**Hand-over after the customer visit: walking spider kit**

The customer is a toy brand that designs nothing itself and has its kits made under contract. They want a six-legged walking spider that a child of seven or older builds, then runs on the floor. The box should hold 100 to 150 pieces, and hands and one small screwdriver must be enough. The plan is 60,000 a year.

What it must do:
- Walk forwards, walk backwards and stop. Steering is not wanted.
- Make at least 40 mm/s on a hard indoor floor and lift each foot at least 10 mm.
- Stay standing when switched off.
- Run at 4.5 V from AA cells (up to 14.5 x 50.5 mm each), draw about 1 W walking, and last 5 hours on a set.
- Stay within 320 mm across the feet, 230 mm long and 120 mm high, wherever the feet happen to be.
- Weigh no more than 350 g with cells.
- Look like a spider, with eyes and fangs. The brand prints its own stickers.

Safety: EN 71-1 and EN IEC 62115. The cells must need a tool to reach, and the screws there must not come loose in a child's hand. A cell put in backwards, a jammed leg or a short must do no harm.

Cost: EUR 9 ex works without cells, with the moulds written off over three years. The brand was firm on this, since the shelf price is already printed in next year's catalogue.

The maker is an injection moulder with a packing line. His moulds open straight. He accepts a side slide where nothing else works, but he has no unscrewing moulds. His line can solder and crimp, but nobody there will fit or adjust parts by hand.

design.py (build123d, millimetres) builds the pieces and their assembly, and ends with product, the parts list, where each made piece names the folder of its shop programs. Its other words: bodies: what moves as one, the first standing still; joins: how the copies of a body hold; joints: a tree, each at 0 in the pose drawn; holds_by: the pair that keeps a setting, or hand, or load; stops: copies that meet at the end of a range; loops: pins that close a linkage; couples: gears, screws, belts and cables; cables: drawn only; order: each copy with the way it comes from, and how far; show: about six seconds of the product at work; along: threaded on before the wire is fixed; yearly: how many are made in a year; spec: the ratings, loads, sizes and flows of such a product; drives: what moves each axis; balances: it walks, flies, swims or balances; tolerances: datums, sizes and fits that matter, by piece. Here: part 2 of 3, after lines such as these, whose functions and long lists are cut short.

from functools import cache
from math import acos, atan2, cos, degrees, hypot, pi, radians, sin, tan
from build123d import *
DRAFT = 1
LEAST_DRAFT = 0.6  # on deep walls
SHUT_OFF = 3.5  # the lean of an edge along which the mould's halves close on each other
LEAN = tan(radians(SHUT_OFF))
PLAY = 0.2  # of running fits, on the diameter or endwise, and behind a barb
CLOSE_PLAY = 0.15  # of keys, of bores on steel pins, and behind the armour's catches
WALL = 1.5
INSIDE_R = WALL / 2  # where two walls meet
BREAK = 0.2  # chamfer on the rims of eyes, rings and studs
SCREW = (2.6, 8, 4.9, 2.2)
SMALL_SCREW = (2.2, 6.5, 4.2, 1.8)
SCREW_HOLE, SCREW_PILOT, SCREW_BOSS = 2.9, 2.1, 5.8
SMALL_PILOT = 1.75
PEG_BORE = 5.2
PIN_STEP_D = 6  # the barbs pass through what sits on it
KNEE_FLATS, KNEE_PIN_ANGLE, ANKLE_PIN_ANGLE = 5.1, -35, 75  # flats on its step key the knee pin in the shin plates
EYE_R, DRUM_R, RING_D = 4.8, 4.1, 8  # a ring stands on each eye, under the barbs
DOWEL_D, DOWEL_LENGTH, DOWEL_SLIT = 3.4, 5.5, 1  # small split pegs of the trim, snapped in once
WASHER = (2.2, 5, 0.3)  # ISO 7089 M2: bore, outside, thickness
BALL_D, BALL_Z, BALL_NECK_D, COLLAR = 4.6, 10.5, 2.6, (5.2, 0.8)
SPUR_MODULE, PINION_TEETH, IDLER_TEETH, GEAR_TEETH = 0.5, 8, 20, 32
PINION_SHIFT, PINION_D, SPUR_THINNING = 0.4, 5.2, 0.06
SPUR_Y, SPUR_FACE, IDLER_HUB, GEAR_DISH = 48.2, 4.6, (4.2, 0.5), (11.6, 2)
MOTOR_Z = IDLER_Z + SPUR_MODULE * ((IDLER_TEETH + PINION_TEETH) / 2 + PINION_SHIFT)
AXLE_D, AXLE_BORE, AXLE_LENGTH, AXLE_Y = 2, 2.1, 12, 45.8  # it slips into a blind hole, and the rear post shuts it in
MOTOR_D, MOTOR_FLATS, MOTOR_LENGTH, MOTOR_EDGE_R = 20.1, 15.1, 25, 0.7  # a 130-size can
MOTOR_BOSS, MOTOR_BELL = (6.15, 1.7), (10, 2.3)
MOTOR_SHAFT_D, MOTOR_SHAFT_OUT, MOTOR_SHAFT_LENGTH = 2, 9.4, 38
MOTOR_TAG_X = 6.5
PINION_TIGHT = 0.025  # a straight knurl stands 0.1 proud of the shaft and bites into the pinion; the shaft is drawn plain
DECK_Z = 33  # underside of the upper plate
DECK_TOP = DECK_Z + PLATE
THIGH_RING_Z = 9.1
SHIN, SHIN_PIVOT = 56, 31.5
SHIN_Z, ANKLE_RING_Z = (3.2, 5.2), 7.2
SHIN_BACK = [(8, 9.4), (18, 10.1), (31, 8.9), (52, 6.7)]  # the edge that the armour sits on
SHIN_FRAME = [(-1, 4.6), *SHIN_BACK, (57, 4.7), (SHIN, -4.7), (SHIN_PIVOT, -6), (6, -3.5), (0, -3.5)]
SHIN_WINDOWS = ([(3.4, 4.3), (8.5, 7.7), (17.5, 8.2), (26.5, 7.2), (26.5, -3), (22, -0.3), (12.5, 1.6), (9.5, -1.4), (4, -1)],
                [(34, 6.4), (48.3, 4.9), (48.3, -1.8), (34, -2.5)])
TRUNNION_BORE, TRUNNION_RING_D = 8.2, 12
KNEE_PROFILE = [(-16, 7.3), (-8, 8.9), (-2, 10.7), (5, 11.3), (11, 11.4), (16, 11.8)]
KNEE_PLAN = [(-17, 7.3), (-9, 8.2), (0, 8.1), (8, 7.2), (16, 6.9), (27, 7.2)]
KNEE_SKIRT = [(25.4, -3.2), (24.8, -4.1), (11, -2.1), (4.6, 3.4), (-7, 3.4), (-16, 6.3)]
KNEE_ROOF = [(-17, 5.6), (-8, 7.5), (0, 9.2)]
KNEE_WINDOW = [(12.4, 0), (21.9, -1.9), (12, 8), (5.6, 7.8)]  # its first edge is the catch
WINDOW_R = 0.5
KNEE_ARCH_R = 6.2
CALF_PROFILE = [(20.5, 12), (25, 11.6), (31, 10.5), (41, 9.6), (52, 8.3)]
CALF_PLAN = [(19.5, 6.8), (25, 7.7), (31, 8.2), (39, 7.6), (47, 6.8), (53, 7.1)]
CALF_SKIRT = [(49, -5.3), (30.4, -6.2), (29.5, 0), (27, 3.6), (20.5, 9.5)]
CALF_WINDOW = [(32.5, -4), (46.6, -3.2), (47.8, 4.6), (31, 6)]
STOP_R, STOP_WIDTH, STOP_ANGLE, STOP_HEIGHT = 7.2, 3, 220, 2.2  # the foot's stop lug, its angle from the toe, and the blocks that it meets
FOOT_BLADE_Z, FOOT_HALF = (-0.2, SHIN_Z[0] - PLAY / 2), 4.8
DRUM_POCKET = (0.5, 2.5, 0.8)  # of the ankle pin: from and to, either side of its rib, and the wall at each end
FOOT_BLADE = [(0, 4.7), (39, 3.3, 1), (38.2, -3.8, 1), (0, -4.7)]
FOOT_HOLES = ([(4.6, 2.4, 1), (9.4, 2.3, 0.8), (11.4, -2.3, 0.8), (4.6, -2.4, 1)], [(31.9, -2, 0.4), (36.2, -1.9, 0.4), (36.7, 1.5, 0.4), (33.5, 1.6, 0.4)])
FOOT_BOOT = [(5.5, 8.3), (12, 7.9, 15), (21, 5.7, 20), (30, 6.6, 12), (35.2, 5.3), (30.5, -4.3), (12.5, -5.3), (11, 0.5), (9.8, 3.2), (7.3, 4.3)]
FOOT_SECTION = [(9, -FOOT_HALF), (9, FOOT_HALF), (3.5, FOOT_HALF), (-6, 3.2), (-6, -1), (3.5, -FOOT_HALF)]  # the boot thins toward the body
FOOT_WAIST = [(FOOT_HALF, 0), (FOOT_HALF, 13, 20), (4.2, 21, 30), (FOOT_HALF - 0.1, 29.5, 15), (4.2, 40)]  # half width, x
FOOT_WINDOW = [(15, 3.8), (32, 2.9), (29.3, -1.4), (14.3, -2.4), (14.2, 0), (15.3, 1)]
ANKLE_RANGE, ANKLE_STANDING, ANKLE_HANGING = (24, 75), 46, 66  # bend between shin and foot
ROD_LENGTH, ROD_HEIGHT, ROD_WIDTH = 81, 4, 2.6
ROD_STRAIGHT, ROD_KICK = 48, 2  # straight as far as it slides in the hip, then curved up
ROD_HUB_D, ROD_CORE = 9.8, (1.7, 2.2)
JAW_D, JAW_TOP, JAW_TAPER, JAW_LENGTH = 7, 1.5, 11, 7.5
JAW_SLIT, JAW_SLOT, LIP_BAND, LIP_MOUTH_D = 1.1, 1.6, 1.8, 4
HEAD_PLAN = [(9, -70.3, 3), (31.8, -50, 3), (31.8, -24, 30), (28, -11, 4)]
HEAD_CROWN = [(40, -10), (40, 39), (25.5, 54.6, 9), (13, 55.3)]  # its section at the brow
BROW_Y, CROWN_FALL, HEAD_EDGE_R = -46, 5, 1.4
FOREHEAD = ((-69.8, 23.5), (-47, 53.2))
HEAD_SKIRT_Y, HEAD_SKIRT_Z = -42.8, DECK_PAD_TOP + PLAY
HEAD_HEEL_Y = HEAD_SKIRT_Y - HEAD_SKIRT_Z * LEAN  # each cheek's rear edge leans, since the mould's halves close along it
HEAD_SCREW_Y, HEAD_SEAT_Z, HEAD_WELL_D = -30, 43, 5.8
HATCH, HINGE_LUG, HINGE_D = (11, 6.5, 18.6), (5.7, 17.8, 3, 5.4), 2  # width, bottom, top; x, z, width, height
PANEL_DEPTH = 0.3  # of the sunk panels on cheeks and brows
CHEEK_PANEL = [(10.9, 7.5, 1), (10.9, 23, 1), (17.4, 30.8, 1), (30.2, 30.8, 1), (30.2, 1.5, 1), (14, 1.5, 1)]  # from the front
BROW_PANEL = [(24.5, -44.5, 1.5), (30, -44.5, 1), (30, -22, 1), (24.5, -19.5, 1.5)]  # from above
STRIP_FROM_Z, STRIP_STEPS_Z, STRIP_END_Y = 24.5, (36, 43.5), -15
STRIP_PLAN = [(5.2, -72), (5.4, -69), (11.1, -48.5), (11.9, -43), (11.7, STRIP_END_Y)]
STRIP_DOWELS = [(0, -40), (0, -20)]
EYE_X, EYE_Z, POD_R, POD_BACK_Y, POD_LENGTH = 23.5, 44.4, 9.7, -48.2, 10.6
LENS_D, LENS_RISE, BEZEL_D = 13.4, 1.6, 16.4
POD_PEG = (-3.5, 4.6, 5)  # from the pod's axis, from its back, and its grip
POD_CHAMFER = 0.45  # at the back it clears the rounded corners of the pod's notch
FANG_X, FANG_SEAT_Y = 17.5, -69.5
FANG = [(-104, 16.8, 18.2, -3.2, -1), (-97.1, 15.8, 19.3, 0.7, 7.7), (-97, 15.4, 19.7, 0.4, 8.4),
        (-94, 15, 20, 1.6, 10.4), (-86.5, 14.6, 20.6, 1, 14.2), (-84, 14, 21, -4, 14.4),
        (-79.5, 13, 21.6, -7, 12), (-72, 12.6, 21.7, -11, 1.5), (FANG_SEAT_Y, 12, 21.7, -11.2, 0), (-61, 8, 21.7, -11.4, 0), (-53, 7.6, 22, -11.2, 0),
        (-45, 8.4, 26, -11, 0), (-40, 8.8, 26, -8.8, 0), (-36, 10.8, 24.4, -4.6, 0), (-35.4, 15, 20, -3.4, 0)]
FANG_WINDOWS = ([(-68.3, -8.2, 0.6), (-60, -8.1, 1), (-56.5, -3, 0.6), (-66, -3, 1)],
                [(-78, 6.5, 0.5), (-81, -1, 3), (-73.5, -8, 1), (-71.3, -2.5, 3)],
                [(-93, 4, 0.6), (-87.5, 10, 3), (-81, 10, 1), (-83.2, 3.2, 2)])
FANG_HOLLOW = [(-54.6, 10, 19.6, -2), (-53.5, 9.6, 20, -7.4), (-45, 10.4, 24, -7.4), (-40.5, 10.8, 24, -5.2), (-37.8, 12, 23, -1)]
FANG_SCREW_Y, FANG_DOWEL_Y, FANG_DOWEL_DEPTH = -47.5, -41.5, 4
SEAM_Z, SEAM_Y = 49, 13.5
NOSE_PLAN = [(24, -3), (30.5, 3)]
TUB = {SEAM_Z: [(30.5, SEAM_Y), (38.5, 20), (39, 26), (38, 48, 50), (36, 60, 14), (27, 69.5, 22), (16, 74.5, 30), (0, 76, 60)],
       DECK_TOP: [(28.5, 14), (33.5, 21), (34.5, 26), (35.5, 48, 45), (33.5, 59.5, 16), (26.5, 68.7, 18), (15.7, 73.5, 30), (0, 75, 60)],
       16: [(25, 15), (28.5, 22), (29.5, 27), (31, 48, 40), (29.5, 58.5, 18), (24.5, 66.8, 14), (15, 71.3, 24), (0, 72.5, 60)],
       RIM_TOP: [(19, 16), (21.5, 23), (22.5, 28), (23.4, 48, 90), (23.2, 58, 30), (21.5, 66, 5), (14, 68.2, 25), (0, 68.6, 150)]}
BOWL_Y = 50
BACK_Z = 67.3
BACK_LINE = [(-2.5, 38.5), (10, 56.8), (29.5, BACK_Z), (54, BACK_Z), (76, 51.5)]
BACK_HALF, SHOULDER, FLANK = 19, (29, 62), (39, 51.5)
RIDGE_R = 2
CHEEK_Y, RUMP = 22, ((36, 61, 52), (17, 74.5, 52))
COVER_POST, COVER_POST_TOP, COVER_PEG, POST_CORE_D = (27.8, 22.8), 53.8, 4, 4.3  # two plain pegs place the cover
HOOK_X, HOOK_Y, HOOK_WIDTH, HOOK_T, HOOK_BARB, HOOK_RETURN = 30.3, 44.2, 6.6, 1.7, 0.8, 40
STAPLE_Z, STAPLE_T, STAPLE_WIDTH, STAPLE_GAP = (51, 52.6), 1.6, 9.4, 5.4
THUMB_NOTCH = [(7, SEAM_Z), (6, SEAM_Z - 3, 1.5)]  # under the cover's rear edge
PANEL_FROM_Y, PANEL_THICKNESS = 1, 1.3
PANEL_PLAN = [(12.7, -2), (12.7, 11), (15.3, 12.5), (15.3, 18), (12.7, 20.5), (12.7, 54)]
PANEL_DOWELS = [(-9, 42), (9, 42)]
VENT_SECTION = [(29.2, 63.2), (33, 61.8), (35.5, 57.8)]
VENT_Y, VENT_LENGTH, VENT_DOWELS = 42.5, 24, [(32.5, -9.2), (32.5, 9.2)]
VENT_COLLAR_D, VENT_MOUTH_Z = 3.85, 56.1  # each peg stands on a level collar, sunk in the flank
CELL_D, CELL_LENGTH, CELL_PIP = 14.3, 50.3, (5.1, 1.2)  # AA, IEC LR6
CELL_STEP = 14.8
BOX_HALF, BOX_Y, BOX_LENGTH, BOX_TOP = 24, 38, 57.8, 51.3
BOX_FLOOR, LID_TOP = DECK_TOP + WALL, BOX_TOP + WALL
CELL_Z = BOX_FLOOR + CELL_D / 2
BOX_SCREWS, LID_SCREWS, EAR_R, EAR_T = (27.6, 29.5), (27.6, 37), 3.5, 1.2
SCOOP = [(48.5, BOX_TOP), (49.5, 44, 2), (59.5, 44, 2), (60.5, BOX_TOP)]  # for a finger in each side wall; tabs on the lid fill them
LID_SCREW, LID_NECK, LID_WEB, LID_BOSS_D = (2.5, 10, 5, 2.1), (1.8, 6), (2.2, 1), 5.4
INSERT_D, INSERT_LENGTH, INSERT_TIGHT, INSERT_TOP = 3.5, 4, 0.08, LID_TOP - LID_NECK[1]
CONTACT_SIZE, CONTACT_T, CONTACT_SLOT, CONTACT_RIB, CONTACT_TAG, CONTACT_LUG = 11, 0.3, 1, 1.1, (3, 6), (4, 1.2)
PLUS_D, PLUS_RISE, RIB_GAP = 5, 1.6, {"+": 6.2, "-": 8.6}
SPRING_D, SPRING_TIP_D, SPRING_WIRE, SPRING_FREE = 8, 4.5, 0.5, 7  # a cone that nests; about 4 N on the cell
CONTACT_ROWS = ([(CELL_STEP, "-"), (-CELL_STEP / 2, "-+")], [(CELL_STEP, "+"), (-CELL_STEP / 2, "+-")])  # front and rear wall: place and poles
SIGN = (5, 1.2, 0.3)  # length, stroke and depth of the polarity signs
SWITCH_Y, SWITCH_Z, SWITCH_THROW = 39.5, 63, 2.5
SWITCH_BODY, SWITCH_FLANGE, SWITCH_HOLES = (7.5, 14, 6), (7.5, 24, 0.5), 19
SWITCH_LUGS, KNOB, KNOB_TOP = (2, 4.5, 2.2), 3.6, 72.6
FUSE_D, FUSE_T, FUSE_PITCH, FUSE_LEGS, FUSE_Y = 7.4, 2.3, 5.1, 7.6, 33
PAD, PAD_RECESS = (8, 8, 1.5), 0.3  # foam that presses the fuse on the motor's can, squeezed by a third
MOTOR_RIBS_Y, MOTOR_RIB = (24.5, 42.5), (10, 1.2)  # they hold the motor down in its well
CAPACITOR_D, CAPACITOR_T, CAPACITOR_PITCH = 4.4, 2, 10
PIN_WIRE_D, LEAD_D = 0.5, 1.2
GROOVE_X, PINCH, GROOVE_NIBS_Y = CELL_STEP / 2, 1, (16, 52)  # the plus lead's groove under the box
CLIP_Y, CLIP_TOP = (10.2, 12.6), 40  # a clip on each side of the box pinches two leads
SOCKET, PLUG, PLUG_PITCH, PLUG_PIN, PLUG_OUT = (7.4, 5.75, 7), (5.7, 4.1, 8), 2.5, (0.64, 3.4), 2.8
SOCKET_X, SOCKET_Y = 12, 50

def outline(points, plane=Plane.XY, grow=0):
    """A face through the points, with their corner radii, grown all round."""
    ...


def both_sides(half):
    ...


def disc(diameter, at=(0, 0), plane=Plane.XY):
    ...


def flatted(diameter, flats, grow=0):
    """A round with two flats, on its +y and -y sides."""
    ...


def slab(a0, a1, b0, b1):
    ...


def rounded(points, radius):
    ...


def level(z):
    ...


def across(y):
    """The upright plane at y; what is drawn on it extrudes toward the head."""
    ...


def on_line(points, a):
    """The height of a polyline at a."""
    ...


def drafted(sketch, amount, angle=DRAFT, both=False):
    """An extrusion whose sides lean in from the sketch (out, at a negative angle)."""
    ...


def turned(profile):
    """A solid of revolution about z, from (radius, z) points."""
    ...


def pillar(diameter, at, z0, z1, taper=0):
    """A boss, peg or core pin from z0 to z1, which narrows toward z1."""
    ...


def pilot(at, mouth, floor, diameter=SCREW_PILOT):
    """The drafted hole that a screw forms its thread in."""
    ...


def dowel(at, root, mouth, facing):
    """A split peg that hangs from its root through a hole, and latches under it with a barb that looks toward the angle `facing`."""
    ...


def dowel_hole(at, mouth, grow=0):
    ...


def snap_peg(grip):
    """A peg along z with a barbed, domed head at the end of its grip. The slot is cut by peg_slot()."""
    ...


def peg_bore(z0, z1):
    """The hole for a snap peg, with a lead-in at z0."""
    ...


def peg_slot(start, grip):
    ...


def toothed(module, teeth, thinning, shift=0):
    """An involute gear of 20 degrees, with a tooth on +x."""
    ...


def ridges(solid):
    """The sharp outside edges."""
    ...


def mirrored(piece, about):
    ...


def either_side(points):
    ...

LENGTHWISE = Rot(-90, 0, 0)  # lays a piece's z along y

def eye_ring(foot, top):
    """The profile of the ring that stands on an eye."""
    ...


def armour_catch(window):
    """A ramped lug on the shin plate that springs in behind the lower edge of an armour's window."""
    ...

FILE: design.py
def make_shin_plate_left():
    inner, outer = SHIN_Z
    with BuildPart() as part:
        with BuildSketch(level(inner)):
            add(outline(SHIN_FRAME))
            for window in SHIN_WINDOWS:
                add(outline(window), mode=Mode.SUBTRACT)
            with Locations((0, 0), (SHIN, 0)):
                Circle(EYE_R)
            with Locations((SHIN_PIVOT, 0)):
                Circle(TRUNNION_RING_D / 2)
        extrude(amount=outer - inner)
        add([armour_catch(KNEE_WINDOW), armour_catch(CALF_WINDOW)])
        # Two blocks meet the foot's lug at the ends of the ankle's swing
        with BuildSketch(level(inner)):
            for bend, side in zip(ANKLE_RANGE, (1, -1)):
                with Locations(Pos(SHIN, 0) * Rot(0, 0, STOP_ANGLE - bend)):
                    add(outline(slab(EYE_R + 0.3, STOP_R + 1.4, side * STOP_WIDTH / 2, side * (STOP_WIDTH / 2 + 4))))
            add(outline(SHIN_FRAME), mode=Mode.INTERSECT)
        extrude(amount=-STOP_HEIGHT)
        add(pillar(TRUNNION_BORE, (SHIN_PIVOT, 0), inner, outer + 1), mode=Mode.SUBTRACT)
        extrude(Rot(0, 0, KNEE_PIN_ANGLE + 90) * flatted(PIN_STEP_D, KNEE_FLATS, CLOSE_PLAY), outer, mode=Mode.SUBTRACT)
        with Locations((SHIN, 0)):
            add(turned([(0, outer), *eye_ring(outer, ANKLE_RING_Z)]))
            add(peg_bore(inner, ANKLE_RING_Z), mode=Mode.SUBTRACT)
    return part.part


def make_shin_plate_right():
    return mirrored(make_shin_plate_left(), Plane.XY)


def armour_channel(roof):
    """The room for the shin plates inside an armour; it widens toward its mouth."""
    half, lean = SHIN_Z[1] + 0.02, 44 * tan(radians(LEAST_DRAFT))
    with BuildPart() as part:
        extrude(outline([*roof, (roof[-1][0], -32), (roof[0][0], -32)]), 10, both=True)
        extrude(outline([(-32, -half - lean), (12, -half), (12, half), (-32, half + lean)], Plane.YZ), 90, both=True, mode=Mode.INTERSECT)
    return part.part


def armour(profile, skirt, plan, roof, window):
    """A channel with a waved back and waved flanks that clips over both shin plates."""
    with BuildPart() as part:
        with BuildSketch():
            with BuildLine():
                Spline(*profile)
                Polyline(profile[-1], *skirt, profile[0])
            make_face()
        extrude(amount=10, both=True)
        with BuildSketch(Plane.XZ):
            with BuildLine():
                for side in (1, -1):
                    Spline(*[(x, side * half) for x, half in plan])
                for x, half in (plan[0], plan[-1]):
                    Line((x, half), (x, -half))
            make_face()
        extrude(amount=15, both=True, mode=Mode.INTERSECT)
        back = max(part.faces(), key=lambda face: face.center().Y)
        fillet([edge for edge in back.edges() if abs(edge.center().Z) > 1], 0.6)
        add(armour_channel(roof), mode=Mode.SUBTRACT)
        extrude(outline(rounded(window, WINDOW_R)), 10, both=True, mode=Mode.SUBTRACT)
    return part.part


def make_knee_armour():
    with BuildPart() as part:
        add(armour(KNEE_PROFILE, KNEE_SKIRT, KNEE_PLAN, KNEE_ROOF + SHIN_BACK, KNEE_WINDOW))
        Cylinder(KNEE_ARCH_R, 20, mode=Mode.SUBTRACT)
    return part.part


def make_shin_armour():
    return armour(CALF_PROFILE, CALF_SKIRT, CALF_PLAN, [*SHIN_BACK, (SHIN, 6.3)], CALF_WINDOW)


def snap_pin(section, step, grip, slots):
    """A stepped pin with a barb at each end; the slots of the upper and the lower one start so far from its middle."""
    with BuildPart() as part:
        extrude(section, step, both=True)
        for turn, slot in zip((0, 180), slots):
            add(snap_peg(grip), rotation=(turn, 0, 0))
            add(peg_slot(slot, grip), rotation=(turn, 0, 0), mode=Mode.SUBTRACT)
    return part.part


def make_knee_pin():
    """Its drum spaces the shin plates, which the thigh halves keep on its step."""
    inner, outer = SHIN_Z
    with BuildPart() as part:
        add(snap_pin(Rot(0, 0, 90) * flatted(PIN_STEP_D, KNEE_FLATS), outer, THIGH_RING_Z + PLAY, (inner + 0.3,) * 2))
        add(turned([(0, -inner), (3.3, -inner), (DRUM_R, 0.1 - inner), (DRUM_R, inner - 0.1), (3.3, inner), (0, inner)]))
        add(drafted(outline(slab(-2, 2, -1.8, 1.8), Plane.YZ), 5, -DRAFT, both=True), mode=Mode.SUBTRACT)
    return part.part


def make_ankle_pin():
    """The foot swings on its step, between its pocketed drum and the left shin plate."""
    low, high, (rib, reach, wall) = -SHIN_Z[0], FOOT_BLADE_Z[0] - PLAY / 2, DRUM_POCKET
    with BuildPart() as part:
        add(snap_pin(disc(PIN_STEP_D), SHIN_Z[0], ANKLE_RING_Z + PLAY, (1.8, SHIN_Z[0] + 0.05)))
        add(turned([(0, low), (3.3, low), (DRUM_R, low + 0.05), (DRUM_R, high - 0.05), (3.3, high), (0, high)]))
        with PolarLocations(0, 2):
            for side in (1, -1):
                add(drafted(outline(slab(side * rib, side * reach, low + wall + 0.1, high - wall - 0.1), Plane.YZ.offset(1)), DRUM_R, -DRAFT), mode=Mode.SUBTRACT)
    return part.part


def make_foot():
    # The blade's neck yields at 10 N sideways on the toe, over three times the spider's weight
    (low, high), middle = FOOT_BLADE_Z, sum(FOOT_BLADE_Z) / 2
    lug = lambda start: Rot(0, 0, STOP_ANGLE) * outline(slab(start, STOP_R, -STOP_WIDTH / 2, STOP_WIDTH / 2), level(low))
    with BuildPart() as part:
        with BuildSketch(level(low)):
            add(outline(FOOT_BLADE))
            Circle(EYE_R - 0.1)
            for hole in FOOT_HOLES:
                add(outline(hole), mode=Mode.SUBTRACT)
        extrude(amount=high - low)
        # The stop lug reaches past the pin's drum to the far shin plate
        extrude(lug(3), high - low)
        add(drafted(lug(DRUM_R + 0.3), PLAY - SHIN_Z[0] - low, LEAST_DRAFT))
        add(pillar(PIN_STEP_D + PLAY, (0, 0), low, high), mode=Mode.SUBTRACT)
        with BuildPart():
            for amount in (FOOT_HALF - middle, -FOOT_HALF - middle):
                add(drafted(outline(FOOT_BOOT, level(middle)), amount))
            extrude(outline(FOOT_SECTION, Plane.YZ), 40, both=True, mode=Mode.INTERSECT)
            extrude(outline(both_sides(FOOT_WAIST), Plane.ZX), 10, both=True, mode=Mode.INTERSECT)
        add(drafted(outline(FOOT_WINDOW, level(middle)), 8, -DRAFT, both=True), mode=Mode.SUBTRACT)
    return part.part


def ball_room(side):
    """What a core forms of the rod's socket: from above (1) the band down to the lower lips, from below (-1) the rest up to the upper ones."""
    r, mouth, bar = (BALL_D + PLAY) / 2, LIP_MOUTH_D / 2, ROD_HEIGHT / 2
    with BuildPart() as part:
        Sphere(r, rotation=(-90, 0, 0))
        add(pillar(2 * r, (0, 0), 0, side * ROD_HEIGHT, -DRAFT).moved(LENGTHWISE))
        band = both_sides([(LIP_BAND / 2 + y * LEAN, y) for y in (-5, 5)])
        extrude(outline(band), 5, both=True, mode=Mode.INTERSECT if side > 0 else Mode.SUBTRACT)
        if side < 0:
            add(turned([(0, -1), (mouth, -1), (mouth, 0.5 - bar), (r - 0.1, -bar), (0, -bar)]).moved(LENGTHWISE))
    return part.part


def make_rod():
    """Its socket is the origin and opens toward -y; the bar runs along x to the trunnions."""
    hub, r, end = SHIN_Z[0] - PLAY, (TRUNNION_BORE - PLAY) / 2, SHIN_Z[1] - 0.05
    bar, jaw = ROD_HEIGHT / 2, JAW_D / 2
    with BuildPart() as part:
        with BuildSketch(Plane.XZ):
            with BuildLine():
                back = CenterArc((0, 0), jaw, 78, 204)
                Polyline(back @ 0, (JAW_TAPER, ROD_WIDTH / 2), (JAW_TAPER, -ROD_WIDTH / 2), back @ 1)
            make_face()
        extrude(amount=bar, both=True)
        extrude(outline([(-jaw, JAW_TOP), (jaw, JAW_TOP), (JAW_LENGTH, bar), (-jaw, bar)]), jaw, both=True, mode=Mode.SUBTRACT)
        add([ball_room(1), ball_room(-1)], mode=Mode.SUBTRACT)
        with BuildSketch(Plane.XZ):
            SlotCenterPoint((JAW_LENGTH / 2, 0), (JAW_LENGTH - JAW_SLOT / 2, 0), JAW_SLOT)
            Rectangle(JAW_D, JAW_SLIT, align=(Align.MAX, Align.CENTER))
        extrude(amount=bar, both=True, mode=Mode.SUBTRACT)
        with BuildSketch():
            with BuildLine():
                for up in (-bar, bar):
                    TangentArc((ROD_STRAIGHT, up), (ROD_LENGTH, ROD_KICK + up), tangent=(1, 0))
                Line((ROD_LENGTH, ROD_KICK - bar), (ROD_LENGTH, ROD_KICK + bar))
                Polyline((ROD_STRAIGHT, bar), (JAW_TAPER, bar), (JAW_TAPER, -bar), (ROD_STRAIGHT, -bar))
            make_face()
        extrude(amount=ROD_WIDTH / 2, both=True)
        with Locations((ROD_LENGTH, ROD_KICK)):
            add(turned([(0, -end), (r - BREAK, 0.3 - end), (r, 0.3 + BREAK - end), (r, -hub), (ROD_HUB_D / 2, 0.1 - hub), (ROD_HUB_D / 2, hub - 0.1), (r, hub),
                        (r, end - 0.3 - BREAK), (r - BREAK, end - 0.3), (0, end)]))
            add(drafted(outline(slab(-ROD_CORE[0], ROD_CORE[0], -ROD_CORE[1], ROD_CORE[1]), Plane.XZ), 6, -DRAFT, both=True), mode=Mode.SUBTRACT)
    return part.part


# ---------------------------------------------------------------- head
def trimmed(solid, facets, inset=0):
    """What lies under each facet, a plane through three points, or inset further in."""
    with BuildPart() as part:
        add(solid)
        for a, b, c in facets:
            normal = (Vector(b) - Vector(a)).cross(Vector(c) - Vector(a))
            split(bisect_by=Plane(a, z_dir=normal if normal.Z > 0 else -normal).offset(-inset), keep=Keep.BOTTOM)
    return part.part


def crown_z(y):
    return HEAD_CROWN[-1][1] - (y - BROW_Y) * tan(radians(CROWN_FALL))


def forehead_y(z):
    return on_line([point[::-1] for point in FOREHEAD], z)


def eye_notch(grow=0):
    with BuildPart() as part:
        add(drafted(outline(slab(EYE_X - POD_R - 0.1 - grow, 50, -80, POD_BACK_Y + 0.1 + grow), level(EYE_Z - POD_R - grow)), 30, -DRAFT))
        fillet(part.edges().sort_by_distance((0, 0, 0))[:3], INSIDE_R + grow)
        mirror(about=Plane.YZ)
    return part.part


@cache
def head_form(inset=0):
    """The head as one solid, or the room inside it."""
    (y0, z0), (y1, z1) = FOREHEAD
    with BuildPart() as block:
        add(drafted(outline(both_sides(HEAD_PLAN), grow=-inset), 60, LEAST_DRAFT))
        crown = outline(both_sides(HEAD_CROWN), across(-80), -inset).moved(Pos(0, 0, crown_z(-80) - crown_z(BROW_Y)))
        extrude(crown, 80, dir=(0, 1, -tan(radians(CROWN_FALL))), mode=Mode.INTERSECT)
    with BuildPart() as part:
        add(trimmed(block.part, [((0, y0, z0), (1, y0, z0), (0, y1, z1))], inset))
        add(eye_notch(inset), mode=Mode.SUBTRACT)
        if not inset:
            fillet([edge for edge in ridges(part.part) if edge.center().Z > 1], HEAD_EDGE_R)
    return part.part


@cache
def head_room():
    """The room inside the head, with its corners rounded."""
    with BuildPart() as part:
        add(head_form(WALL))
        fillet([edge for edge in ridges(part.part) if edge.center().Z > 1], INSIDE_R)
    return part.part


def head_arch():
    """The opening at the sides and back, through which the arms pass."""
    with BuildPart() as part:
        extrude(outline([(HEAD_HEEL_Y - 1.6, -1), (HEAD_HEEL_Y - 1.6, 0), (HEAD_HEEL_Y, 0, 1.5), (HEAD_SKIRT_Y, HEAD_SKIRT_Z, 3), (10, HEAD_SKIRT_Z),
                         (10, -1)], Plane.YZ), 50, both=True)
    return part.part


POD_PEGS = either_side([(EYE_X + POD_PEG[0], POD_BACK_Y - POD_PEG[1])])


def head_panels():
    """The shallow rooms of the sunk panels."""
    with BuildPart() as part:
        extrude(outline(CHEEK_PANEL, across(BROW_Y)), 30)
        extrude(outline(BROW_PANEL, level(EYE_Z)), 15)
        mirror(about=Plane.YZ)
        add(head_form(PANEL_DEPTH), mode=Mode.SUBTRACT)
    return part.part


def make_head():
    face, ledge = HEAD_PLAN[0][1], EYE_Z - POD_R
    with BuildPart() as part:
        add(head_form())
        with BuildPart(mode=Mode.SUBTRACT):
            add(head_room())
            add(pillar(HEAD_WELL_D + 2.9, (0, HEAD_SCREW_Y), 60, HEAD_SEAT_Z, DRAFT), mode=Mode.SUBTRACT)
            add([pillar(PEG_BORE + 2.8, at, ledge, ledge - POD_PEG[2], DRAFT) for at in POD_PEGS], mode=Mode.SUBTRACT)
            add([pillar(DOWEL_D + 3.2, (x, y), 60, crown_z(y) - DOWEL_LENGTH, DRAFT) for x, y in STRIP_DOWELS], mode=Mode.SUBTRACT)
        add([head_arch(), head_panels()], mode=Mode.SUBTRACT)
        add(pillar(HEAD_WELL_D + 0.3, (0, HEAD_SCREW_Y), 60, HEAD_SEAT_Z + WALL, DRAFT), mode=Mode.SUBTRACT)
        add(pillar(SCREW_HOLE, (0, HEAD_SCREW_Y), HEAD_SEAT_Z, 60), mode=Mode.SUBTRACT)
        add([pillar(PEG_BORE, at, ledge, ledge - POD_PEG[2]) for at in POD_PEGS], mode=Mode.SUBTRACT)
        add([dowel_hole((x, y), crown_z(y)) for x, y in STRIP_DOWELS], mode=Mode.SUBTRACT)
        # A mock hatch on the chin, with two hinge lugs and the pin between them
        extrude(outline(both_sides([(HATCH[0] / 2, HATCH[1], 1), (HATCH[0] / 2, HATCH[2])]), across(face + 0.5)), 0.8)
        x, z, width, height = HINGE_LUG
        extrude(disc(HINGE_D, (face + 0.45, z), Plane.YZ), x, both=True)
        for side in (1, -1):
            add(drafted(outline(rounded(slab(side * x - width / 2, side * x + width / 2, z - height / 2, z + height / 2), 0.7),
                                across(face + 0.5)), 1.4, 10))
    return part.part


def strip_seat():
    """The line of forehead and crown under the strip, as (y, z)."""
    slope = (FOREHEAD[1][1] - FOREHEAD[0][1]) / (FOREHEAD[1][0] - FOREHEAD[0][0])
    brow = FOREHEAD[1][0] + (crown_z(FOREHEAD[1][0]) - FOREHEAD[1][1]) / (slope + tan(radians(CROWN_FALL)))
    return [(forehead_y(STRIP_FROM_Z), STRIP_FROM_Z), (brow, crown_z(brow)), (STRIP_END_Y, crown_z(STRIP_END_Y))]


def make_head_strip():
    """Three shingles on the forehead and a plate on the crown."""
    foot, brow, end = strip_seat()
    shingles = [(foot[0] - 1.3, foot[1]), (foot[0] - 0.9, foot[1] + 1.8)]
    for z in STRIP_STEPS_Z:
        shingles += [(forehead_y(z) - 2.2, z), (forehead_y(z) - 1.4, z + 0.1)]
    top = [(brow[0] - 2.6, brow[1] - 1.2), (brow[0] + 0.5, brow[1] + 1.1, 3), (end[0], end[1] + 1.2)]
    with BuildPart() as part:
        extrude(outline([end, brow, foot, *shingles, *top], Plane.YZ), 15, both=True)
        add(drafted(outline(both_sides(STRIP_PLAN), level(STRIP_FROM_Z - 1), 0.3), 40, 0.8), mode=Mode.INTERSECT)
        add([dowel((x, y), crown_z(y) + 0.5, crown_z(y), facing) for (x, y), facing in zip(STRIP_DOWELS, (0, 180))])
    return part.part


def pod_outline(z, grow=0):
    """Round, but square at the lower corner toward the forehead."""
    r = POD_R + grow
    with BuildSketch(level(z)) as sketch:
        Circle(r)
        add(outline([(0, 0), (-r, 0), (-r, -r, INSIDE_R + 0.05), (0, -r)]))
    return sketch.sketch


def pod_room():
    with BuildPart() as part:
        add(turned([(0, 0), (POD_R - WALL, 0), (POD_R - WALL - 0.2, POD_LENGTH - WALL, 1), (0, POD_LENGTH - WALL + 1)]))
        add(drafted(outline(rounded(slab(WALL + 0.4 - POD_R, -1, WALL + 0.4 - POD_R, -1), 0.8)), POD_LENGTH - WALL - 0.5))
    return part.part

def make_eye_left():
    """Looks along z; its back is at z = 0."""
    x, parting, grip = POD_PEG
    peg = Pos(x, 0.5 - POD_R, parting) * Rot(90, 0, 0) * Rot(0, 0, 90)
    with BuildPart() as part:
        for amount in (POD_LENGTH - parting, -parting):
            add(drafted(pod_outline(parting), amount))
        for end in (0, -1):
            chamfer(part.faces().sort_by(Axis.Z)[end].edges(), POD_CHAMFER)
        add(pillar(BEZEL_D, (0, 0), POD_LENGTH, POD_LENGTH + 0.4, 30))
        with BuildSketch(Plane.XZ):
            with BuildLine():
                TangentArc((0, POD_LENGTH + 0.4 + LENS_RISE), (LENS_D / 2, POD_LENGTH + 0.4), tangent=(1, 0))
                Polyline((LENS_D / 2, POD_LENGTH + 0.4), (0, POD_LENGTH + 0.4), (0, POD_LENGTH + 0.4 + LENS_RISE))
            make_face()
        revolve(axis=Axis.Z)
        add(pod_room(), mode=Mode.SUBTRACT)
        add(snap_peg(0.5 + grip + PLAY).moved(peg))
        add(peg_slot(0.5, 0.5 + grip + PLAY).moved(peg), mode=Mode.SUBTRACT)
    return part.part


def make_eye_right():
    return mirrored(make_eye_left(), Plane.YZ)


def fang_hollow():
    with BuildPart() as part:
        loft([outline([(x0, 0), (x0 + 0.3, z), (FANG_X, z - 1.2), (x1 - 0.3, z), (x1, 0)], across(y)) for y, x0, x1, z in FANG_HOLLOW], ruled=True)
        add(drafted(outline(rounded(slab(FANG_X - 2.8, FANG_X + 2.8, FANG_SCREW_Y - 2.6, -34), 2.5), level(-10)), 10), mode=Mode.SUBTRACT)
        add(pilot((FANG_X, FANG_SCREW_Y), 0, -7.8))
        add(pillar(DOWEL_D, (FANG_X, FANG_DOWEL_Y), 0, -FANG_DOWEL_DEPTH))
    return part.part


def make_fang_left():
    def section(y, x0, x1, bottom, top):
        under, over = 0.22, 0.15 if top else 0
        return outline([(FANG_X, bottom), (x1, bottom + under * (x1 - FANG_X)), (x1, top - over * (x1 - FANG_X)), (FANG_X, top),
                        (x0, top - over * (FANG_X - x0)), (x0, bottom + under * (FANG_X - x0))], across(y))

    with BuildPart() as part:
        add(Solid.make_loft([section(*row).wire() for row in FANG], ruled=True))
        for window in FANG_WINDOWS:
            add(drafted(outline(window, Plane.YZ.offset(FANG_X)), 10, -2, both=True), mode=Mode.SUBTRACT)
        add(fang_hollow(), mode=Mode.SUBTRACT)
    return part.part


def make_fang_right():
    return mirrored(make_fang_left(), Plane.YZ)


# ---------------------------------------------------------------- abdomen
def back_z(x):
    return on_line([(BACK_HALF, BACK_Z), SHOULDER, FLANK], abs(x))


@cache
def cover_form(inset=0):
    """The abdomen's cover as one solid, or the room inside it."""
    brow, crest, rump = ((BACK_HALF, *BACK_LINE[k]) for k in (1, 2, 3))
    slopes = [((0, *a), (1, *a), (0, *b)) for a, b in zip(BACK_LINE, BACK_LINE[1:])]
    sides = [(crest, rump, (SHOULDER[0], 0, SHOULDER[1])), ((SHOULDER[0], 0, SHOULDER[1]), (SHOULDER[0], 1, SHOULDER[1]), (FLANK[0], 0, FLANK[1])),
             (brow, crest, (FLANK[0], CHEEK_Y, FLANK[1])), (rump, *RUMP)]
    sides += [[(-x, y, z) for x, y, z in facet] for facet in sides]
    with BuildPart() as part:
        add(trimmed(Solid.make_box(160, 160, 50, Plane((-80, -40, 30))), slopes + sides, inset))
        if not inset:
            fillet([edge for edge in part.edges() if edge.center().Z > 31], RIDGE_R)
        add(drafted(outline(both_sides(NOSE_PLAN + TUB[SEAM_Z]), level(HEAD_SKIRT_Z), (SEAM_Z - HEAD_SKIRT_Z) * tan(radians(DRAFT)) - inset), 35),
            mode=Mode.INTERSECT)
    return part.part


def cover_step():
    """Where the tub stands in for the cover's sides."""
    # The step leans, since the mould's halves close along it
    with BuildPart() as part:
        extrude(outline([(SEAM_Y - 0.1 - (SEAM_Z - 30) * LEAN, 30), (SEAM_Y - 0.1, SEAM_Z), (90, SEAM_Z), (90, 30)], Plane.YZ), 60, both=True)
    return part.part


VENT_PEGS = either_side([(x, VENT_Y + y) for x, y in VENT_DOWELS])
TUB_POSTS = either_side([COVER_POST])


def staple_windows():
    """The ways through the flanks, hidden by the vents, for the steel that forms the top of each staple's bar."""
    half = STAPLE_GAP / 2
    with BuildPart() as part:
        add(drafted(outline(slab(HOOK_X, HOOK_X + STAPLE_T + 2 * PLAY, HOOK_Y - half, HOOK_Y + half), level(STAPLE_Z[1])), 12, -SHUT_OFF))
        mirror(about=Plane.YZ)
    return part.part


def make_abdomen_cover():
    inner, half = HOOK_X + PLAY, STAPLE_WIDTH / 2
    with BuildPart() as part:
        add(cover_form())
        with BuildPart(mode=Mode.SUBTRACT):
            add(cover_form(WALL))
            add([pillar(DOWEL_D + 0.9, at, 70, COVER_POST_TOP + 0.3, DRAFT) for at in TUB_POSTS], mode=Mode.SUBTRACT)
            add([pillar(DOWEL_D + 2.9, at, 70, BACK_Z - DOWEL_LENGTH, DRAFT) for at in PANEL_DOWELS], mode=Mode.SUBTRACT)
            add([pillar(VENT_COLLAR_D + 2.8, at, 70, VENT_MOUTH_Z - DOWEL_LENGTH, DRAFT) for at in VENT_PEGS], mode=Mode.SUBTRACT)
            for side in (1, -1):
                staple = outline(slab(side * inner, side * (inner + STAPLE_T), HOOK_Y - half, HOOK_Y + half), level(STAPLE_Z[0]))
                add(drafted(staple, 12, -LEAST_DRAFT), mode=Mode.SUBTRACT)
        add([cover_step(), staple_windows()], mode=Mode.SUBTRACT)
        add([pillar(DOWEL_D - CLOSE_PLAY, at, COVER_POST_TOP + 0.3, COVER_POST_TOP - COVER_PEG, 3) for at in TUB_POSTS])
        add([dowel_hole(at, BACK_Z) for at in PANEL_DOWELS] + [dowel_hole(at, VENT_MOUTH_Z) for at in VENT_PEGS], mode=Mode.SUBTRACT)
        add([pillar(VENT_COLLAR_D + PLAY, at, VENT_MOUTH_Z - 0.1, 70, -DRAFT) for at in VENT_PEGS], mode=Mode.SUBTRACT)
        extrude(outline(rounded(slab(-4.5, 4.5, SWITCH_Y - 12.6, SWITCH_Y + 12.6), 1), level(60)), 10, mode=Mode.SUBTRACT)
    return part.part


@cache
def tub_form(inset=0):
    with BuildPart() as part:
        loft([outline(both_sides(plan), level(z), -inset) for z, plan in TUB.items()], ruled=True)
    return part.part


def tub_arch():
    """The opening ahead of the bowl, through which plate and arms pass."""
    with BuildPart() as part:
        extrude(outline([(0, 0), (0, DECK_TOP), (BOWL_Y - 1, DECK_TOP), (BOWL_Y + 1, 0)], Plane.YZ), 50, both=True)
    return part.part


def tub_room():
    opening = BOX_HALF + 0.4
    with BuildPart() as part:
        add(tub_form(WALL))
        extrude(outline(both_sides([(26.6, BOX_FLOOR), (28.6, SEAM_Z)]), across(20)), 20)
        for side in (1, -1):
            extrude(outline(slab(side * opening, side * 50, 0, BOWL_Y - 1), level(DECK_TOP)), WALL, mode=Mode.SUBTRACT)
        extrude(outline(slab(-opening, opening, 0, 20), level(DECK_TOP)), WALL)
    return part.part


BARB_ROOT_Z = STAPLE_Z[1] - PLAY * tan(radians(HOOK_RETURN))
BARB_TIP_Z = BARB_ROOT_Z + HOOK_BARB * tan(radians(HOOK_RETURN))


def hook_wide(profile):
    """A profile on both sides of the tub, as wide as a hook, which narrows toward its tip."""
    width = [(HOOK_WIDTH / 2 - (z - BOX_FLOOR) * LEAN, z) for z in (DECK_Z, BACK_Z)]
    with BuildPart() as part:
        extrude(outline(profile, across(HOOK_Y)), HOOK_WIDTH, both=True)
        extrude(outline(both_sides(width), Plane.YZ).moved(Pos(0, HOOK_Y)), 50, both=True, mode=Mode.INTERSECT)
        mirror(about=Plane.YZ)
    return part.part


def hook_rooms():
    """The steel that rises through the tub's floor to form each hook's outer face and barb."""
    tip = HOOK_X + 2 * HOOK_BARB
    return hook_wide([(HOOK_X - 0.2, DECK_TOP), (tip + (BARB_TIP_Z - DECK_TOP) * LEAN, DECK_TOP), (tip, BARB_TIP_Z), (HOOK_X + HOOK_BARB, BARB_TIP_Z),
                      (HOOK_X, BARB_ROOT_Z)])


def thumb_notch():
    with BuildPart() as part:
        extrude(outline(both_sides(THUMB_NOTCH), across(TUB[SEAM_Z][-1][1] - 4)), -20)
    return part.part


def make_abdomen_tub():
    back, top = HOOK_X - 0.2 - HOOK_T, BARB_TIP_Z + 2.4
    with BuildPart() as part:
        add(tub_form())
        add([tub_room(), tub_arch(), thumb_notch()], mode=Mode.SUBTRACT)
        add(hook_wide([(back, BOX_FLOOR), (HOOK_X + HOOK_BARB, BOX_FLOOR), (HOOK_X + HOOK_BARB, BARB_TIP_Z + 0.3), (HOOK_X - 0.2, top), (back + 0.6, top)]))
        add(hook_rooms(), mode=Mode.SUBTRACT)
        # Two hollow posts for the cover's pegs
        for at in TUB_POSTS:
            add(pillar(DOWEL_D + 3, at, BOX_FLOOR, COVER_POST_TOP, LEAST_DRAFT))
            add(pillar(POST_CORE_D, at, DECK_TOP, COVER_POST_TOP - COVER_PEG, LEAST_DRAFT), mode=Mode.SUBTRACT)
            add(pillar(DOWEL_D, at, COVER_POST_TOP - COVER_PEG, COVER_POST_TOP, -LEAST_DRAFT), mode=Mode.SUBTRACT)
        add([pillar(SCREW_HOLE, at, DECK_TOP, BOX_FLOOR) for at in either_side([BOX_SCREWS])], mode=Mode.SUBTRACT)
    return part.part


def panel_seat():
    return [(PANEL_FROM_Y, on_line(BACK_LINE, PANEL_FROM_Y)), *BACK_LINE[1:4]]


def make_top_panel():
    foot, brow, crest, end = panel_seat()
    t = PANEL_THICKNESS
    top = [(foot[0] - t, foot[1]), (brow[0] - 1.2, brow[1] + 0.2), (brow[0] - 1.15, brow[1] + 1.1), (crest[0] - 0.3, crest[1] + t), (end[0], end[1] + t)]
    with BuildPart() as part:
        extrude(outline([end, crest, brow, foot, *top], Plane.YZ), 20, both=True)
        extrude(outline(both_sides(PANEL_PLAN)), 80, mode=Mode.INTERSECT)
        add([dowel(at, BACK_Z, BACK_Z, facing) for at, facing in zip(PANEL_DOWELS, (180, 0))])
        with Locations((0, SWITCH_Y, BACK_Z)):
            Box(KNOB + 1.2, KNOB + 2 * SWITCH_THROW + 1.4, 6, mode=Mode.SUBTRACT)
    return part.part


def make_side_vent():
    """Lies on the left flank, about y = 0; turned end for end it fits the right one."""
    inner, outer = VENT_SECTION[0][0], VENT_SECTION[-1][0]
    half = VENT_LENGTH / 2
    with BuildPart() as part:
        extrude(outline([(inner, back_z(inner)), *VENT_SECTION, (outer, back_z(outer))], Plane.XZ), half, both=True)
        for at, facing in zip(VENT_DOWELS, (-90, 90)):
            add([pillar(VENT_COLLAR_D, at, VENT_MOUTH_Z, BACK_Z, -DRAFT), dowel(at, VENT_MOUTH_Z, VENT_MOUTH_Z, facing)])
        extrude(outline([(inner, BACK_Z + 1), *VENT_SECTION, (outer, BACK_Z + 1)], Plane.XZ), half, both=True, mode=Mode.SUBTRACT)
        for side in (1, -1):
            split(bisect_by=Plane((inner, side * (half + 1.6), back_z(inner)), z_dir=(0.9, side, 0.75)), keep=Keep.BOTTOM)
    return part.part


# ---------------------------------------------------------------- battery box, contacts and switch
BAY_HALF = BOX_LENGTH / 2 - WALL  # from the middle to the back of a contact
WALLS = [Pos(0, BOX_Y, CELL_Z) * Rot(0, 0, turn) * Pos(0, -BAY_HALF) for turn in (0, 180)]  # y runs from each into the bay
SPRING_FITTED = 2 * BAY_HALF - CONTACT_T - CELL_LENGTH - PLUS_RISE
MOTOR_TOP = MOTOR_Z + MOTOR_FLATS / 2


def poles_x(poles):
    """Each pole of a contact, with its place from the contact's middle."""
    return [(pole, (k - (len(poles) - 1) / 2) * CELL_STEP) for k, pole in enumerate(poles)]


def contact_half(poles):
    return (CONTACT_SIZE + (len(poles) - 1) * CELL_STEP) / 2


def box_room():
    """Sized for three AA cells of 14.5 x 50.5."""
    half = BAY_HALF - CONTACT_SLOT - CONTACT_RIB
    with BuildPart() as part:
        add(drafted(outline(slab(WALL - BOX_HALF - 0.03, BOX_HALF - WALL + 0.03, BOX_Y - half, BOX_Y + half), level(BOX_TOP)), BOX_FLOOR - BOX_TOP, LEAST_DRAFT))
        for x in (CELL_STEP / 2, -CELL_STEP / 2):
            extrude(outline([(x - 2, BOX_FLOOR), (x + 2, BOX_FLOOR), (x + 0.5, BOX_FLOOR + 2.5), (x - 0.5, BOX_FLOOR + 2.5)], across(BOX_Y)), 30, both=True,
                    mode=Mode.SUBTRACT)
    return part.part


def contact_slot(poles):
    half = contact_half(poles) + CLOSE_PLAY
    with BuildSketch(level(-CONTACT_SIZE / 2)) as sketch:
        add(outline(slab(-half, half, 0, CONTACT_SLOT)))
        for pole, x in poles_x(poles):
            add(outline(slab(x - RIB_GAP[pole] / 2, x + RIB_GAP[pole] / 2, 0, 3)))
    return drafted(sketch.sketch, CELL_D, -LEAST_DRAFT)


def tag_slots():
    half = CONTACT_TAG[0] / 2 + PLAY
    slot = drafted(outline(slab(-half, half, 0, CONTACT_SLOT), level(-CONTACT_SIZE / 2)), -CONTACT_TAG[1], -LEAST_DRAFT)
    return [slot.moved(wall * Pos(row[0][0], 0)) for wall, row in zip(WALLS, CONTACT_ROWS)]


def polarity_sign(pole):
    length, stroke, depth = SIGN
    with BuildPart() as part:
        with BuildSketch(level(-CELL_D / 2)):
            Rectangle(length, stroke)
            if pole == "+":
                Rectangle(stroke, length)
        extrude(amount=-depth)
    return part.part


def make_battery_box():
    front, rear, deep = BOX_Y - BOX_LENGTH / 2, BOX_Y + BOX_LENGTH / 2, LEAD_D + 0.4
    with BuildPart() as part:
        add(drafted(outline(rounded(slab(-BOX_HALF, BOX_HALF, front, rear), 1), level(DECK_TOP), 0.14), BOX_TOP - DECK_TOP, LEAST_DRAFT))
        # On each side an ear, a post with a brass insert for the lid's screw, and a clip for two leads
        for side in (1, -1):
            x, y, ear = side * BOX_SCREWS[0], LID_SCREWS[1], BOX_FLOOR + EAR_T
            root, edge, y0, y1 = side * (BOX_HALF - 1), x + side * EAR_R, BOX_SCREWS[1] - EAR_R, y + EAR_R
            extrude(outline([(root, y0), (edge, y0, 3), (edge, y1, 3), (root, y1)], level(BOX_FLOOR)), EAR_T)
            add(pillar(2 * EAR_R - 0.02, (x, y), ear, INSERT_TOP, LEAST_DRAFT))
            add(drafted(outline(slab(root, x, y - 2.5, y + 2.5), level(ear)), INSERT_TOP - ear, LEAST_DRAFT))
            add(pillar(INSERT_D - INSERT_TIGHT, (x, y), INSERT_TOP - INSERT_LENGTH, INSERT_TOP), mode=Mode.SUBTRACT)
            add(pillar(SCREW_HOLE + 0.2, (x, y), BOX_FLOOR, INSERT_TOP - INSERT_LENGTH, DRAFT), mode=Mode.SUBTRACT)
            add(pillar(SCREW_HOLE, (x, BOX_SCREWS[1]), BOX_FLOOR, ear), mode=Mode.SUBTRACT)
            fin = BOX_HALF + 0.12 + PINCH
            extrude(outline(slab(root, side * (fin + 1.3), *CLIP_Y), level(DECK_TOP)), WALL)
            add(drafted(outline(slab(side * fin, side * (fin + 1.3), *CLIP_Y), level(BOX_FLOOR)), CLIP_TOP - BOX_FLOOR))
        add([box_room(), *tag_slots()], mode=Mode.SUBTRACT)
        extrude(outline(SCOOP, Plane.YZ.offset(BOX_HALF - 2)), 3, mode=Mode.SUBTRACT)
        extrude(outline(SCOOP, Plane.YZ.offset(2 - BOX_HALF)), -3, mode=Mode.SUBTRACT)
        for wall, row in zip(WALLS, CONTACT_ROWS):
            for x, poles in row:
                add(contact_slot(poles).moved(wall * Pos(x, 0)), mode=Mode.SUBTRACT)
                add([polarity_sign(pole).moved(wall * Pos(x + off, 9)) for pole, off in poles_x(poles)], mode=Mode.SUBTRACT)
        # Underneath: the plus lead's groove with nibs that keep it in, the pad's seat, and two ribs on the motor
        groove = both_sides([(LEAD_D / 2 + 0.3, DECK_TOP), (LEAD_D / 2 + 0.1, DECK_TOP + deep, 0.4)])
        extrude(outline(groove, across(BOX_Y)).moved(Pos(GROOVE_X, 0)), BOX_LENGTH, both=True, mode=Mode.SUBTRACT)
        add([pillar(1.2, (GROOVE_X + x, y), DECK_TOP, DECK_TOP + deep) for y in GROOVE_NIBS_Y for x in (PINCH / 2 + 0.6, -PINCH / 2 - 0.6)])
        with Locations((0, FUSE_Y, DECK_TOP)):
            Box(PAD[0] + 0.8, PAD[1] + 0.8, 2 * PAD_RECESS, mode=Mode.SUBTRACT)
        for y in MOTOR_RIBS_Y:
            add(drafted(outline(slab(-MOTOR_RIB[0] / 2, MOTOR_RIB[0] / 2, y - MOTOR_RIB[1] / 2, y + MOTOR_RIB[1] / 2), level(DECK_TOP)), MOTOR_TOP + 0.05 - DECK_TOP))
    return part.part


def make_motor_pad():
    with BuildPart() as part:
        with BuildSketch():
            RectangleRounded(*PAD[:2], 1)
        extrude(amount=PAD[2])
    return part.part


def make_battery_lid():
    """Shuts in the cells and all four contacts. It carries the switch and two sockets, and is laid aside once they are unplugged."""
    width, _, length = SOCKET
    with BuildPart() as part:
        with BuildSketch(level(BOX_TOP)):
            with Locations((0, BOX_Y)):
                RectangleRounded(2 * BOX_HALF, BOX_LENGTH, 4)
        extrude(amount=WALL)
        chamfer(part.faces().sort_by(Axis.Z)[-1].edges(), 0.7)
        with BuildSketch(level(BOX_TOP)):
            with Locations((0, LID_SCREWS[1])):
                SlotCenterToCenter(2 * LID_SCREWS[0], LID_BOSS_D)
        extrude(amount=WALL)
        # Each boss has room for its screw's thread, drawn right out of the insert
        for at in either_side([LID_SCREWS]):
            add(pillar(LID_BOSS_D, at, BOX_TOP, INSERT_TOP, DRAFT))
            add([pillar(SCREW_HOLE + 0.1, at, INSERT_TOP, LID_TOP - LID_WEB[1], DRAFT), pillar(LID_WEB[0], at, INSERT_TOP, LID_TOP)], mode=Mode.SUBTRACT)
        with BuildPart():
            extrude(outline(SCOOP, Plane.YZ).moved(Pos(0, 0, PLAY + 0.1)), BOX_HALF, both=True)
            extrude(outline(both_sides([(BOX_HALF - WALL + 0.1, BOX_TOP), (BOX_HALF - WALL + 0.2, CELL_Z)]), across(BOX_Y)), 30, both=True, mode=Mode.SUBTRACT)
            extrude(outline(both_sides([(BOX_HALF, BOX_TOP), (BOX_HALF - 0.1, CELL_Z)]), across(BOX_Y)), 30, both=True, mode=Mode.INTERSECT)
        # A lug over each pole keeps its contact down in the slot
        lug_foot = outline(slab(-CONTACT_LUG[0] / 2, CONTACT_LUG[0] / 2, 0, CONTACT_LUG[1]), level(CONTACT_SIZE / 2 + CLOSE_PLAY))
        for wall in WALLS:
            for x in (CELL_STEP, 0, -CELL_STEP):
                extrude(lug_foot.moved(wall * Pos(x, 0)), BOX_TOP - CELL_Z - CONTACT_SIZE / 2)
        for y in (SWITCH_Y - SWITCH_HOLES / 2, SWITCH_Y + SWITCH_HOLES / 2):
            add(pillar(4.9, (0, y), LID_TOP, SWITCH_Z, DRAFT))
            add(pilot((0, y), SWITCH_Z, LID_TOP, SMALL_PILOT), mode=Mode.SUBTRACT)
        # A pocket for each socket: a low frame takes the plug's push and pull
        for x, y in either_side([(SOCKET_X, SOCKET_Y + length / 2)]):
            with BuildSketch(level(LID_TOP)):
                with Locations((x, y)):
                    Rectangle(width + 2.5, length + 2.5)
                    Rectangle(width + 0.1, length + 0.1, mode=Mode.SUBTRACT)
            extrude(amount=0.7)
            with BuildSketch(level(LID_TOP)):
                with Locations((x, y)):
                    with GridLocations(width + 1.3, 0, 2, 1):
                        Rectangle(1.2, length + 2.5)
            extrude(amount=2.8)
    return part.part


# ---------------------------------------------------------------- bought parts
def make_screw(size=SCREW):
    d, length, head, height = size
    with BuildPart() as part:
        add(turned([(0, -length), (0.1 * d, -length), (d / 2, 0.8 * d - length), (d / 2, 0), (head / 2, 0), (head / 2, height, 0.4 * height), (0, height)]))
        for turn in (0, 90):
            extrude(outline(both_sides([(0.3, height - 1.2), (0.55 * d, height)]), Plane.XZ.rotated((0, 0, turn))), 0.1 * d, both=True, mode=Mode.SUBTRACT)
    return part.part


def make_small_screw():
    return make_screw(SMALL_SCREW)


def make_lid_screw():
    (d, length, _, _), (neck, reach) = LID_SCREW, LID_NECK
    with BuildPart() as part:
        add(make_screw(LID_SCREW))
        add(turned([(0, -length), (d / 2 - 0.3, -length), (d / 2, 0.3 - length), (d / 2, -reach), (0, -reach)]))
        add(turned(slab(neck / 2, d, -reach, 0)), mode=Mode.SUBTRACT)
    return part.part


def make_insert():
    return turned(slab(LID_SCREW[0] / 2, INSERT_D / 2, -INSERT_LENGTH, 0))


def make_contact(poles):
    """A nickel-plated spring plate; its back is at y = 0. A single one has a solder tag."""
    half, tip, r = contact_half(poles), CONTACT_T + SPRING_FITTED, PLUS_D / 2
    # Each coil is drawn as a cone of its fitted length
    forms = {"+": turned([(r - CONTACT_T, 0), (r, 0), (r - 0.7, PLUS_RISE), (0, PLUS_RISE), (0, PLUS_RISE - CONTACT_T), (r - 0.9, PLUS_RISE - CONTACT_T)]),
             "-": turned([(SPRING_D / 2 - SPRING_WIRE, CONTACT_T), (SPRING_D / 2, CONTACT_T), (SPRING_TIP_D / 2, tip), (SPRING_TIP_D / 2 - SPRING_WIRE, tip)])}
    with BuildPart() as part:
        extrude(outline(rounded(slab(-half, half, -CONTACT_SIZE / 2, CONTACT_SIZE / 2), 0.8), Plane.XZ), -CONTACT_T)
        for pole, x in poles_x(poles):
            if pole == "+":
                extrude(disc(PLUS_D - 1, (x, 0), Plane.XZ), -CONTACT_T, mode=Mode.SUBTRACT)
            add(forms[pole].moved(Pos(x, 0) * LENGTHWISE))
        # Slot and lid shut it in; with the lid off, two lanced barbs that bite 0.2 into the ribs keep it there
        for x in (half - 0.5, 0.5 - half):
            extrude(outline([(0, -2.5), (CONTACT_SLOT + 0.28, -0.5), (CONTACT_SLOT + 0.28, 0.5), (0, 2.5)], Plane.YZ.offset(x)), 0.4, both=True)
        if len(poles) == 1:
            extrude(outline(slab(-CONTACT_TAG[0] / 2, CONTACT_TAG[0] / 2, -CONTACT_SIZE / 2 - CONTACT_TAG[1], 0), Plane.XZ), -CONTACT_T)
    return part.part


def make_minus_terminal():
    return make_contact("-")


def make_plus_terminal():
    return make_contact("+")


def make_bridge():
    return make_contact("-+")


def make_socket():
    """Its mouth is toward z, and its key slot toward -y."""
    floor = SOCKET[2] + PLUG_OUT - PLUG[2]
    with BuildPart() as part:
        Box(*SOCKET, align=(Align.CENTER, Align.CENTER, Align.MIN))
        with BuildSketch(level(floor)):
            Rectangle(PLUG[0] + PLAY, PLUG[1] + PLAY)
            Rectangle(1.4, SOCKET[1], align=(Align.CENTER, Align.MAX))
        extrude(amount=SOCKET[2], mode=Mode.SUBTRACT)
        add([pillar(PLUG_PIN[0], at, -PLUG_PIN[1], SOCKET[2] - 1) for at in either_side([(PLUG_PITCH / 2, 0)])])
    return part.part


def make_plug():
    """As it sits in its socket; its contacts grip the pins."""
    end = SOCKET[2] + PLUG_OUT
    with BuildPart() as part:
        with BuildSketch(level(end)):
            Rectangle(*PLUG[:2])
            Rectangle(1.2, SOCKET[1] / 2, align=(Align.CENTER, Align.MAX))
        extrude(amount=-PLUG[2])
        with Locations((0, 0, end)):
            Box(SOCKET[0], PLUG[1], 0.8, align=(Align.CENTER, Align.CENTER, Align.MAX))
        for at in either_side([(PLUG_PITCH / 2, 0)]):
            add([pillar(PLUG_PIN[0] - 0.02, at, 0, SOCKET[2] - 0.5), pillar(LEAD_D + 0.1, at, end - 2, end)], mode=Mode.SUBTRACT)
    return part.part


def make_idler_axle():
    r = AXLE_D / 2
    return turned([(0, 0), (r - 0.2, 0), (r, 0.2), (r, AXLE_LENGTH - 0.2), (r - 0.2, AXLE_LENGTH), (0, AXLE_LENGTH)])


def make_cell():
    r, shoulder = CELL_D / 2, CELL_LENGTH - CELL_PIP[1]
    return turned([(0, 0), (r - 0.4, 0), (r, 0.5), (r, shoulder - 0.5), (r - 0.4, shoulder), (CELL_PIP[0] / 2, shoulder),
                   (CELL_PIP[0] / 2, CELL_LENGTH), (0, CELL_LENGTH)])


def make_motor():
    """The shaft points along z from the front face; the solder tags are on the -y flat."""
    flat = -MOTOR_FLATS / 2
    with BuildPart() as part:
        extrude(flatted(MOTOR_D, MOTOR_FLATS), -MOTOR_LENGTH)
        fillet(part.edges().filter_by(Plane.XY), MOTOR_EDGE_R)
        add(pillar(MOTOR_BOSS[0], (0, 0), 0, MOTOR_BOSS[1]))
        add(pillar(MOTOR_BELL[0], (0, 0), -MOTOR_LENGTH, -MOTOR_LENGTH - MOTOR_BELL[1]))
        extrude(outline(slab(-4.25, 4.25, flat - 1.4, flat), level(-MOTOR_LENGTH)), 2.8)
        extrude(outline(slab(-MOTOR_TAG_X - 0.8, MOTOR_TAG_X + 0.8, flat - 0.8, flat - 0.5), level(0.3 - MOTOR_LENGTH)), 2)
        add(pillar(MOTOR_SHAFT_D + 0.06, (0, 0), -40, 10), mode=Mode.SUBTRACT)
    return part.part


def make_pinion():
    with BuildPart() as part:
        extrude(toothed(SPUR_MODULE, PINION_TEETH, SPUR_THINNING, PINION_SHIFT), SPUR_FACE)
        add(pillar(PINION_D, (0, 0), 0, SPUR_FACE), mode=Mode.INTERSECT)
        add(pillar(MOTOR_SHAFT_D - PINION_TIGHT, (0, 0), 0, SPUR_FACE), mode=Mode.SUBTRACT)
    return part.part


def make_washer():
    return turned(slab(WASHER[0] / 2, WASHER[1] / 2, 0, WASHER[2]))


def make_motor_shaft():
    return pillar(MOTOR_SHAFT_D, (0, 0), MOTOR_SHAFT_OUT - MOTOR_SHAFT_LENGTH, MOTOR_SHAFT_OUT)


def make_fuse():
    """A coated disc that lies flat; both legs point to +x."""
    with BuildPart() as part:
        add(turned([(0, 0), (FUSE_D / 2, 0, 0.5), (FUSE_D / 2, FUSE_T, 0.5), (0, FUSE_T)]))
        for side in (1, -1):
            extrude(disc(PIN_WIRE_D, (side * FUSE_PITCH / 2, FUSE_T / 2 + 0.2), Plane.YZ), FUSE_LEGS)
    return part.part


def make_capacitor():
    """A ceramic disc whose legs are spread to the motor's tags, which lie under the origin."""
    r = PIN_WIRE_D / 2
    with BuildPart() as part:
        add(turned([(0, 0.7 - CAPACITOR_T), (CAPACITOR_D / 2, 0.7 - CAPACITOR_T, 0.6), (CAPACITOR_D / 2, 0.7, 0.3), (0, 0.7)]).moved(Pos(0, -5.8)))
        for side in (1, -1):
            with BuildLine() as leg:
                FilletPolyline((side * CAPACITOR_PITCH / 2, 1, r), (side * CAPACITOR_PITCH / 2, -2.5, r), (side * 1, -5.3, r), radius=1)
            sweep(disc(PIN_WIRE_D, (side * CAPACITOR_PITCH / 2, r), across(1)), leg.line)
    return part.part


def make_switch():
    """Two poles, three positions; the flange's underside is at z = 0."""
    width, length, height = SWITCH_BODY
    with BuildPart() as part:
        with BuildSketch():
            Rectangle(*SWITCH_FLANGE[:2])
            with GridLocations(0, SWITCH_HOLES, 1, 2):
                Circle(SMALL_SCREW[0] / 2 + 0.1, mode=Mode.SUBTRACT)
        extrude(amount=SWITCH_FLANGE[2])
        with BuildSketch():
            Rectangle(width, length)
        extrude(amount=-height)
        with BuildSketch(level(-height)):
            with GridLocations(2 * SWITCH_LUGS[0], SWITCH_LUGS[1], 2, 3):
                Rectangle(0.5, 1.8)
        extrude(amount=-SWITCH_LUGS[2])
        with Locations((0, 0, -2)):
            Box(KNOB + 1.6, KNOB + 2 * SWITCH_THROW + 3, 2.1, mode=Mode.SUBTRACT)
        Box(KNOB + 0.1, KNOB + 2 * SWITCH_THROW, 3, mode=Mode.SUBTRACT)
    return part.part


def make_switch_knob():
    with BuildPart() as part:
        with Locations((0, 0, -2)):
            Box(KNOB + 1.5, KNOB + 2.8, 2)
        extrude(outline(slab(-KNOB / 2, KNOB / 2, -KNOB / 2, KNOB / 2), level(-1)), KNOB_TOP - SWITCH_Z + 1)
        chamfer(part.faces().sort_by(Axis.Z)[-1].edges(), 0.3)
    return part.part
